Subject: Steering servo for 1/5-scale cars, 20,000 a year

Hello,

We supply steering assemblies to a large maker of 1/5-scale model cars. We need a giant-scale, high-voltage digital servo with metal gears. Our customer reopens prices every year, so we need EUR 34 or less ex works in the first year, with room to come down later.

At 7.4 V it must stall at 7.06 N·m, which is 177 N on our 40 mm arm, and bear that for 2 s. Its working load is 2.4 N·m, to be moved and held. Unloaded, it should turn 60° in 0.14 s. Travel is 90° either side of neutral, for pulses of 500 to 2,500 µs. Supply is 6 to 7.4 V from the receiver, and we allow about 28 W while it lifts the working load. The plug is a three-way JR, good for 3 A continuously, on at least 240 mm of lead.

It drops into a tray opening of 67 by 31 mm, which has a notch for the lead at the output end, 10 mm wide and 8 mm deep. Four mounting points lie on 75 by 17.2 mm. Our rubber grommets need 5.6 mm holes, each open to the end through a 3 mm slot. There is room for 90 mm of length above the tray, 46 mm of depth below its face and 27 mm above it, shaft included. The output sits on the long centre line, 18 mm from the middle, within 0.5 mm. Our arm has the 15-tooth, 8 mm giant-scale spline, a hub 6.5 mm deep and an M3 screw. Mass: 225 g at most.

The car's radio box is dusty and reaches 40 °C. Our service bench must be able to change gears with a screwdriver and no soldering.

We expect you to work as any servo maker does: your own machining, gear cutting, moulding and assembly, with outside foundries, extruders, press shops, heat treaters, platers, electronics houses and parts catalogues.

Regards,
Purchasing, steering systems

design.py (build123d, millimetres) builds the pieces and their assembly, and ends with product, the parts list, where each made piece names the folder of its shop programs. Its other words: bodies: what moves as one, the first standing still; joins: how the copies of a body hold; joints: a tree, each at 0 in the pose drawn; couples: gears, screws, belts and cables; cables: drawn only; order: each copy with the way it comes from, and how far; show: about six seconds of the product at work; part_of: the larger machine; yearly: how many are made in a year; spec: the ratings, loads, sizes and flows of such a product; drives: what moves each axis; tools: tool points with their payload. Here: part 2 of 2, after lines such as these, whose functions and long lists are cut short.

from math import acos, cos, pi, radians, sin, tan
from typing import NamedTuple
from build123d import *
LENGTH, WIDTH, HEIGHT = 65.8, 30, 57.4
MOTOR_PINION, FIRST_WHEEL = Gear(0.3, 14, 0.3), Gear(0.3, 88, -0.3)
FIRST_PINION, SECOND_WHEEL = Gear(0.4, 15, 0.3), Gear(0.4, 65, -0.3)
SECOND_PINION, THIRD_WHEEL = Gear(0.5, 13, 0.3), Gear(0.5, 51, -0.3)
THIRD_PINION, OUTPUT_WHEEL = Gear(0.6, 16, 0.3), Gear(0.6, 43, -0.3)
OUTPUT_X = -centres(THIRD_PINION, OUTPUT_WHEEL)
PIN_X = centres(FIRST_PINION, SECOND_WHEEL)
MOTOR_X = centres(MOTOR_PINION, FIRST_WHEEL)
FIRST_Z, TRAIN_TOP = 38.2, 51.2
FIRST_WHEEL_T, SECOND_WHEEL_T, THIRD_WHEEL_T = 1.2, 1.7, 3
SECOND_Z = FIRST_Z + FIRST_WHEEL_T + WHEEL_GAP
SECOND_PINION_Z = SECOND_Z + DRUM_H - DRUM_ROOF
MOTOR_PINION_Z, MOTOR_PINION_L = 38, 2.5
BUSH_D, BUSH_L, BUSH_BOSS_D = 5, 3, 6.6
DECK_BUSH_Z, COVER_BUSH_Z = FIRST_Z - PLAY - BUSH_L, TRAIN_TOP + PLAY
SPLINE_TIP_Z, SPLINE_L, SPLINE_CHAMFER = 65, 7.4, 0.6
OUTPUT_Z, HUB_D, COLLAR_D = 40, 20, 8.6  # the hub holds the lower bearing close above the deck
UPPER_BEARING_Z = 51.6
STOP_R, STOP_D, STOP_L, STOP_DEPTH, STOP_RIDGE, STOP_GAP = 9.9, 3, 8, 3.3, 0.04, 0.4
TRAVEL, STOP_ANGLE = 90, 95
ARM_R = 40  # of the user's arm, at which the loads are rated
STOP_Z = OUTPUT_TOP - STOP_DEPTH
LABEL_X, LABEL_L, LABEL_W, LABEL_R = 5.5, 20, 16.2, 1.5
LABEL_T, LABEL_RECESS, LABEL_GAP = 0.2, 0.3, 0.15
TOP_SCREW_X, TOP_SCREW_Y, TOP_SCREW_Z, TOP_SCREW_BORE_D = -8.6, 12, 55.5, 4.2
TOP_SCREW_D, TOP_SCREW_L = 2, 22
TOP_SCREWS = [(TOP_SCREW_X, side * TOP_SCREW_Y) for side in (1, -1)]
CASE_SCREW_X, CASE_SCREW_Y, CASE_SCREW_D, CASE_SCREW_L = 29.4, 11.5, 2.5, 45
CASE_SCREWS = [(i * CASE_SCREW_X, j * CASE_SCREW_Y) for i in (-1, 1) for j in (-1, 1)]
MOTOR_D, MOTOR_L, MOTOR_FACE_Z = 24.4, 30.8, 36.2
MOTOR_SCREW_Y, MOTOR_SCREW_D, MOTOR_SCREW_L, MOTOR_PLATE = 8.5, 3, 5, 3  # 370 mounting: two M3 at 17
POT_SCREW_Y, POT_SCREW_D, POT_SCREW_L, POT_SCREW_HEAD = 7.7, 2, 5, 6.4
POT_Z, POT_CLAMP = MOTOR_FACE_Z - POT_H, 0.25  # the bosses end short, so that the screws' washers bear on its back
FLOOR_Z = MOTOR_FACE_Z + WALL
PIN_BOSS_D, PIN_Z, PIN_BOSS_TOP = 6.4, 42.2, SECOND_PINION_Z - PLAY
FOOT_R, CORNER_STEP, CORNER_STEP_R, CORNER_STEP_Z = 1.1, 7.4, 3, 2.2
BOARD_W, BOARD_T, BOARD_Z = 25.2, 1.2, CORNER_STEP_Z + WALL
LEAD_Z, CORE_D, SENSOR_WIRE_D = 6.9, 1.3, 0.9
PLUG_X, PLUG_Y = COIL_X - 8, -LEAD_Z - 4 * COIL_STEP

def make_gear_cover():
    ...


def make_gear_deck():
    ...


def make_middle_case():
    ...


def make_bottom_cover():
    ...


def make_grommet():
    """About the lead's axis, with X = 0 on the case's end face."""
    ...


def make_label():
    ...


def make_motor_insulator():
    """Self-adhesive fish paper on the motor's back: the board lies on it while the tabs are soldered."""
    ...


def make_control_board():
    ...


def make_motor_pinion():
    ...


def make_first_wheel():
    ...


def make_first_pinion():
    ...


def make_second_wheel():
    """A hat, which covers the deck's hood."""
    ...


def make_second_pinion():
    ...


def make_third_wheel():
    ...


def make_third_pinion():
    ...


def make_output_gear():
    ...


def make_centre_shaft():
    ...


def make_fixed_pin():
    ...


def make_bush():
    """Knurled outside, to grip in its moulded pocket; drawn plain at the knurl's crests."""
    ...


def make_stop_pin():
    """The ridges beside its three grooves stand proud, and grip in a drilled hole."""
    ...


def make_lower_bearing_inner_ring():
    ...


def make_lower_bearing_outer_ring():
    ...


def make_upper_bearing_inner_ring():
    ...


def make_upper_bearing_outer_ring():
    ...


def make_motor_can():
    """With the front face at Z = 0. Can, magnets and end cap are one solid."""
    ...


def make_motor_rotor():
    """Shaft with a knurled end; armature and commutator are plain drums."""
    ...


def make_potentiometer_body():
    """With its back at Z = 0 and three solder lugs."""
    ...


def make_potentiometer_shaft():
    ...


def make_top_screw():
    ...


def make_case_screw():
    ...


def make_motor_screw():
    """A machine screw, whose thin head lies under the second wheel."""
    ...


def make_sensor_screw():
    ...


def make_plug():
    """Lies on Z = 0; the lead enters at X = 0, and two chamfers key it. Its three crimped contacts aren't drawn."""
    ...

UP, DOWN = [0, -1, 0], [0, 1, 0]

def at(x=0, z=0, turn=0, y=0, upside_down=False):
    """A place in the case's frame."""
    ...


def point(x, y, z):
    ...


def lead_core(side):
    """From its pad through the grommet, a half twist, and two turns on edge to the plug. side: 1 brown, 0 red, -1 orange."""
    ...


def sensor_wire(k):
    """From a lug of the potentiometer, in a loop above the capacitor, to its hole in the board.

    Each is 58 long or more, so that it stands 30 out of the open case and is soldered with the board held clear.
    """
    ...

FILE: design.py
if __name__ == "__main__":
    bush = make_bush()
    top_screw, case_screw, motor_screw, sensor_screw = make_top_screw(), make_case_screw(), make_motor_screw(), make_sensor_screw()
    assembly = Compound(children=[
        at() * make_middle_case(),  # Middle case-1
        at() * make_gear_deck(),  # Gear deck-1
        at() * make_gear_cover(),  # Gear cover-1
        at() * make_bottom_cover(),  # Bottom cover-1
        at(LABEL_X, HEIGHT - LABEL_RECESS) * make_label(),  # Label-1
        at(-LENGTH / 2, LEAD_Z) * make_grommet(),  # Grommet-1
        at(0, BOARD_Z) * make_control_board(),  # Control board-1
        at(MOTOR_X, BOARD_Z + BOARD_T) * make_motor_insulator(),  # Motor insulator-1
        at(MOTOR_X, MOTOR_FACE_Z) * make_motor_can(),  # Motor can-1
        at(MOTOR_X, MOTOR_FACE_Z) * make_motor_rotor(),  # Motor rotor-1
        at(MOTOR_X, MOTOR_PINION_Z, MOTOR_PINION.half_pitch) * make_motor_pinion(),  # Motor pinion-1
        at(0, FIRST_Z) * make_first_wheel(),  # First wheel-1
        at(0, FIRST_Z) * make_first_pinion(),  # First pinion-1
        at(PIN_X, SECOND_Z) * make_second_wheel(),  # Second wheel-1
        at(PIN_X, SECOND_PINION_Z) * make_second_pinion(),  # Second pinion-1
        at(0, TRAIN_TOP, upside_down=True) * make_third_wheel(),  # Third wheel-1
        at(0, TRAIN_TOP, THIRD_PINION.half_pitch, upside_down=True) * make_third_pinion(),  # Third pinion-1
        at(OUTPUT_X, OUTPUT_Z) * make_output_gear(),  # Output gear-1
        at(OUTPUT_X - STOP_R, STOP_Z) * make_stop_pin(),  # Stop pin-1
        at(0, DECK_BUSH_Z) * make_centre_shaft(),  # Centre shaft-1
        at(PIN_X, PIN_Z) * make_fixed_pin(),  # Fixed pin-1
        at(0, DECK_BUSH_Z) * bush,  # Bush-1
        *[at(x, COVER_BUSH_Z + BUSH_L, upside_down=True) * bush for x in (0, PIN_X)],  # Bush
        at(OUTPUT_X, OUTPUT_Z) * make_lower_bearing_inner_ring(),  # Lower bearing inner ring-1
        at(OUTPUT_X, OUTPUT_Z) * make_lower_bearing_outer_ring(),  # Lower bearing outer ring-1
        at(OUTPUT_X, UPPER_BEARING_Z) * make_upper_bearing_inner_ring(),  # Upper bearing inner ring-1
        at(OUTPUT_X, UPPER_BEARING_Z) * make_upper_bearing_outer_ring(),  # Upper bearing outer ring-1
        at(OUTPUT_X, POT_Z) * make_potentiometer_body(),  # Potentiometer body-1
        at(OUTPUT_X, POT_Z) * make_potentiometer_shaft(),  # Potentiometer shaft-1
        *[at(OUTPUT_X, POT_Z, y=side * POT_SCREW_Y, upside_down=True) * sensor_screw for side in (1, -1)],  # Sensor screw
        *[at(MOTOR_X, FLOOR_Z, y=side * MOTOR_SCREW_Y) * motor_screw for side in (1, -1)],  # Motor screw
        *[at(x, TOP_SCREW_Z, 30, y) * top_screw for x, y in TOP_SCREWS],  # Top screw
        *[at(x, CORNER_STEP_Z, y=y, upside_down=True) * case_screw for x, y in CASE_SCREWS],  # Case screw
        Pos(PLUG_X, PLUG_Y, 0) * make_plug(),  # Plug-1
    ])

GEAR_STEEL, SHAFT_STEEL, BRASS = "case-hardening steel 16MnCr5", "bearing steel 100Cr6", "brass C360"
CASE_ALLOY, CASE_PLASTIC, BLACK = "aluminium 6063-T6", "PA6-GF30", "#1c1c1e plastic"
MOTOR = "brushed DC motor, 370 size, 7.4 V, 23000 rpm, 0.46 Ohm, 3 mNm/A, with a varistor ring, 2 mm shaft with a knurled end"
UPPER_BEARING, LOWER_BEARING = (f"ball bearing 688ZZ W4 8x16x4, {place}" for place in ("upper", "lower"))
POTENTIOMETER = "rotary potentiometer 5 kOhm linear, servo feedback type, 270 degrees, flatted 4 mm shaft"


def made(folder, material, finish):
    return {"folder": folder, "material": material, "finish": finish}


def forming_screw(head, d, length, pitch, finish, grams):
    return {"bought": f"{head}-head thread-forming screw for plastics {d}x{length}, blunt end", "material": "steel", "finish": finish, "grams": grams,
            "threads": [{"male": True, "d": d, "pitch": -pitch, "from": [0, 0, 0], "to": [0, 0, -length]}]}


def hinge(name, moves, x, z, **more):
    return {"name": name, "type": "hinge", "on": "case", "moves": moves, "at": point(x, 0, z), "axis": UP, **more}


def mesh(follows, drive, pinion, wheel, between):
    return {"follows": follows, "drive": drive, "ratio": -wheel.teeth / pinion.teeth, "between": between}


def put(way, travel, *copies):
    return {"put": list(copies), "from": way, "travel": travel}


def group(name, first, *steps):
    return {"group": name, "steps": [{"put": first}, *steps]}


product = {
    "name": "Giant-scale high-voltage digital metal-gear servo",
    "yearly": 20000,
    "pieces": {
        "Middle case": made("middle_case", CASE_ALLOY, "#f29a1f anodised aluminium"),
        "Gear deck": made("gear_deck", CASE_PLASTIC, BLACK),
        "Gear cover": made("gear_cover", CASE_PLASTIC, BLACK),
        "Bottom cover": made("bottom_cover", CASE_PLASTIC, BLACK),
        "Label": made("label", "PET", "#dcdcdc plastic"),
        "Grommet": made("grommet", "rubber NBR", "black rubber"),
        "Motor insulator": made("motor_insulator", "card", "#3f5a48 card"),
        "Control board": made("control_board", "FR4", "#c8321e plastic"),
        "Motor pinion": made("motor_pinion", BRASS, "brass"),
        "First wheel": made("first_wheel", GEAR_STEEL, "steel"),
        "First pinion": made("first_pinion", GEAR_STEEL, "steel"),
        "Second wheel": made("second_wheel", GEAR_STEEL, "steel"),
        "Second pinion": made("second_pinion", GEAR_STEEL, "steel"),
        "Third wheel": made("third_wheel", GEAR_STEEL, "steel"),
        "Third pinion": made("third_pinion", GEAR_STEEL, "steel"),
        "Output gear": made("output_gear", GEAR_STEEL, "#8c8782 steel"),
        "Centre shaft": made("centre_shaft", SHAFT_STEEL, "steel"),
        "Fixed pin": made("fixed_pin", SHAFT_STEEL, "steel"),
        "Bush": made("bush", BRASS, "brass"),
        "Stop pin": {"bought": "grooved pin 3x8 of hardened alloy steel, half-length grooves as ISO 8745", "material": "alloy steel 42CrMo4", "finish": "steel", "grams": 0.45},
        "Lower bearing inner ring": {"bought": LOWER_BEARING, "material": SHAFT_STEEL, "finish": "steel", "grams": 0.9},
        "Lower bearing outer ring": {"bought": LOWER_BEARING, "material": SHAFT_STEEL, "finish": "steel", "grams": 2.3},
        "Upper bearing inner ring": {"bought": UPPER_BEARING, "material": SHAFT_STEEL, "finish": "steel", "grams": 0.9},
        "Upper bearing outer ring": {"bought": UPPER_BEARING, "material": SHAFT_STEEL, "finish": "steel", "grams": 2.3},
        "Motor can": {"bought": MOTOR, "material": "steel", "finish": "zinc steel", "grams": 35, "threads": [
            {"male": False, "d": MOTOR_SCREW_D, "pitch": 0.5, "from": [0, y, 0], "to": [0, y, -MOTOR_PLATE]} for y in (MOTOR_SCREW_Y, -MOTOR_SCREW_Y)]},
        "Motor rotor": {"bought": MOTOR, "material": "steel", "finish": "steel", "grams": 17},
        "Potentiometer body": {"bought": POTENTIOMETER, "material": "PBT-GF30", "finish": BLACK, "grams": 1.5},
        "Potentiometer shaft": {"bought": POTENTIOMETER, "material": "acetal (POM)", "finish": BLACK, "grams": 0.3},
        "Sensor screw": forming_screw("washer", POT_SCREW_D, POT_SCREW_L, 0.9, "nickel", 0.3),
        "Motor screw": {"bought": "thin-head cross-recessed machine screw M3x5, head 5.5x1, with a thread-locking patch", "material": "steel", "finish": "blackened steel", "grams": 0.4,
                        "threads": [{"male": True, "d": MOTOR_SCREW_D, "pitch": 0.5, "from": [0, 0, 0], "to": [0, 0, -MOTOR_SCREW_L]}]},
        "Top screw": forming_screw("pan", TOP_SCREW_D, TOP_SCREW_L, 0.9, "blackened steel", 0.6),
        "Case screw": forming_screw("pan", CASE_SCREW_D, CASE_SCREW_L, 1.1, "blackened steel", 1.7),
        "Plug": {"bought": "JR servo plug, 3 contacts at 2.54 mm, crimped to the lead", "material": "PA6", "finish": BLACK, "grams": 0.6},
    },
    "bodies": {
        "case": ["Middle case-1"],
        "output": ["Output gear-1", "Stop pin-1", "Lower bearing outer ring-1", "Upper bearing inner ring-1", "Potentiometer shaft-1"],
        "third gear": ["Third wheel-1", "Third pinion-1"],
        "second gear": ["Second wheel-1", "Second pinion-1"],
        "first gear": ["First wheel-1", "First pinion-1"],
        "rotor": ["Motor rotor-1", "Motor pinion-1"],
    },
    "joins": [
        ["Motor pinion-1", "Motor rotor-1", "press"],
        ["First pinion-1", "First wheel-1", "press"],
        ["Second pinion-1", "Second wheel-1", "press"],
        ["Third pinion-1", "Third wheel-1", "press"],
        ["Stop pin-1", "Output gear-1", "press"],
        ["Lower bearing outer ring-1", "Output gear-1", "press"],
        ["Upper bearing inner ring-1", "Output gear-1", "press"],
        ["Potentiometer shaft-1", "Output gear-1", "press"],
        ["Bush-1", "Gear deck-1", "press"],
        ["Bush-2", "Gear cover-1", "press"],
        ["Bush-3", "Gear cover-1", "press"],
        ["Fixed pin-1", "Gear deck-1", "press"],  # and shut in by the floor of the cover's pocket
        ["Control board-1", "Motor can-1", "solder"],
        ["Motor insulator-1", "Motor can-1", "glue"],
        ["Label-1", "Gear cover-1", "glue"],
    ],
    "joints": [
        hinge("output", "output", OUTPUT_X, UPPER_BEARING_Z, range=[-TRAVEL, TRAVEL]),
        hinge("third gear", "third gear", 0, TRAIN_TOP - THIRD_WHEEL_T),
        hinge("second gear", "second gear", PIN_X, TRAIN_TOP - THIRD_WHEEL_T),
        hinge("first gear", "first gear", 0, SECOND_Z),
        hinge("rotor", "rotor", MOTOR_X, MOTOR_FACE_Z),
    ],
    "couples": [
        mesh("third gear", "output", THIRD_PINION, OUTPUT_WHEEL, ["Third pinion-1", "Output gear-1"]),
        mesh("second gear", "third gear", SECOND_PINION, THIRD_WHEEL, ["Second pinion-1", "Third wheel-1"]),
        mesh("first gear", "second gear", FIRST_PINION, SECOND_WHEEL, ["First pinion-1", "Second wheel-1"]),
        mesh("rotor", "first gear", MOTOR_PINION, FIRST_WHEEL, ["Motor pinion-1", "First wheel-1"]),
    ],
    # Stall: the board's limit of 10.4 A gives 30 mN m; x 287 x 0.82 = 7.06 N m.
    # No load: 60 degrees in 0.14 s at 7.4 V, and in 0.16 s at 6 V. The range is the controller's; the stop pin meets its ledges 5 degrees beyond.
    # Holding the rated 2.4 N m takes 2.8 A with no help from friction: 3.6 W in the cold winding, which settles near 100 C.
    "drives": [{"joint": "output", "by": ["Motor can-1", "Motor rotor-1"], "rated": 2.4, "peak": 7.06, "speed": 429, "brake": False}],
    "tools": [{"on": "Output gear-1", "at": point(OUTPUT_X - ARM_R, 0, SPLINE_TIP_Z), "payload_kg": 6}],
    # Battery rail: 6 to 7.4 V from the receiver, by the red and brown cores (22 AWG) to the bridge and the regulator.
    # The plug bears 3 A for good. The board limits the current to 10.4 A, and after 2 s at stall, or when the motor is hot, to 3 A.
    # Logic rail: 3.3 V, 10 mA from the regulator, for the controller, the potentiometer and the motor's thermistor.
    # Command: the orange core, pulses of 2.3 V or more, to the controller's timer input; 500 to 2500 microseconds give the full travel.
    # Motor: two half bridges, which drive and brake it, by its two tabs soldered through the board.
    # Potentiometer: red 3.3 V, white wiper through a filter to the controller's converter, black ground.
    # The controller is programmed at its UPDI pad; its program is left out
    # There is no brake, fan or stop button: cutting the supply stops the servo.
    "cables": [
        *[{"d": CORE_D, "finish": colour, "through": lead_core(side)} for side, colour in ((1, "#4a2418 plastic"), (0, "#d01820 plastic"), (-1, "#f08018 plastic"))],
        *[{"d": SENSOR_WIRE_D, "finish": colour, "through": sensor_wire(k)} for k, colour in ((1, "black plastic"), (0, "white plastic"), (-1, "#d01820 plastic"))],
    ],
    # The lead is threaded through the grommet and soldered to the board before either goes in, and the plug comes crimped to it
    # The sensor wires come soldered to the potentiometer. They hang out of the case, are soldered to the board before it goes in, and fold in behind it.
    # The upper bearing is pressed on while the output gear stands on its hub, so that no balls carry the force. The third wheel reaches
    # under that bearing: it is meshed from the side, and the two gears are lowered together.
    # Teeth and journals are greased as the gears go in, and the motor's cradle takes heat paste; neither is drawn
    "order": [
        group("motor", ["Motor can-1", "Motor rotor-1"], put(UP, 6, "Motor pinion-1"), put(DOWN, 5, "Motor insulator-1")),
        group("deck", ["Gear deck-1"],
              put(UP, 15, "Bush-1", "Fixed pin-1"),
              put(DOWN, 22, "Potentiometer body-1", "Potentiometer shaft-1"),
              put(DOWN, 8, "Sensor screw-1", "Sensor screw-2"),
              put(DOWN, 14, "@motor"),
              put(UP, 12, "Motor screw-1", "Motor screw-2")),
        group("first", ["First wheel-1"], put(UP, 5, "First pinion-1")),
        group("second", ["Second wheel-1"], put(UP, 5, "Second pinion-1")),
        group("third", ["Third wheel-1"], put(DOWN, 5, "Third pinion-1")),
        group("output", ["Output gear-1"],
              put(UP, 22, "Stop pin-1"),
              put(DOWN, 6, "Lower bearing inner ring-1", "Lower bearing outer ring-1"),
              put(UP, 16, "Upper bearing inner ring-1", "Upper bearing outer ring-1"),
              put([1, 0, 0], 12, "@third")),
        group("cover", ["Gear cover-1"], put(DOWN, 18, "Bush-2", "Bush-3")),
        {"put": ["Middle case-1"]},
        put(UP, 36, "@deck"),
        put(DOWN, 7, "Grommet-1"),
        put(DOWN, 14, "Control board-1"),
        put(UP, 45, "Centre shaft-1"),
        put(UP, 50, "@first"),
        put(UP, 55, "@second"),
        put(UP, 55, "@output"),
        put(UP, 95, "@cover"),
        put(UP, 120, "Top screw-1", "Top screw-2"),
        put(DOWN, 26, "Bottom cover-1"),
        put(DOWN, 76, "Case screw-1", "Case screw-2", "Case screw-3", "Case screw-4"),
        put(UP, 105, "Label-1"),
        put([0, 0, 1], 10, "Plug-1"),
    ],
    "show": [
        {"move": {"output": TRAVEL}, "seconds": 1.2},
        {"move": {"output": -TRAVEL}, "seconds": 2},
        {"move": {"output": 30}, "seconds": 1.2},
        {"move": {"output": -30}, "seconds": 0.8},
        {"move": {"output": 0}, "seconds": 0.8},
    ],
    "part_of": "1/5-scale model car",
    # 28 W: 3.8 A while it lifts the rated load, half a second for the whole travel. The stall figures hold for 2 s. 177 N: stall on a 40 arm.
    "spec": {"grams": 200, "volts": 7.4, "watts": 28, "mates": [["Output gear-1", "M3"]], "loads": [
        {"joint": "output", "newton_metres": 7.06},
        {"on": "Output gear-1", "newtons": 177, "way": [1, 0, 0], "at": point(OUTPUT_X, 0, SPLINE_TIP_Z - SPLINE_L / 2)}]},
}
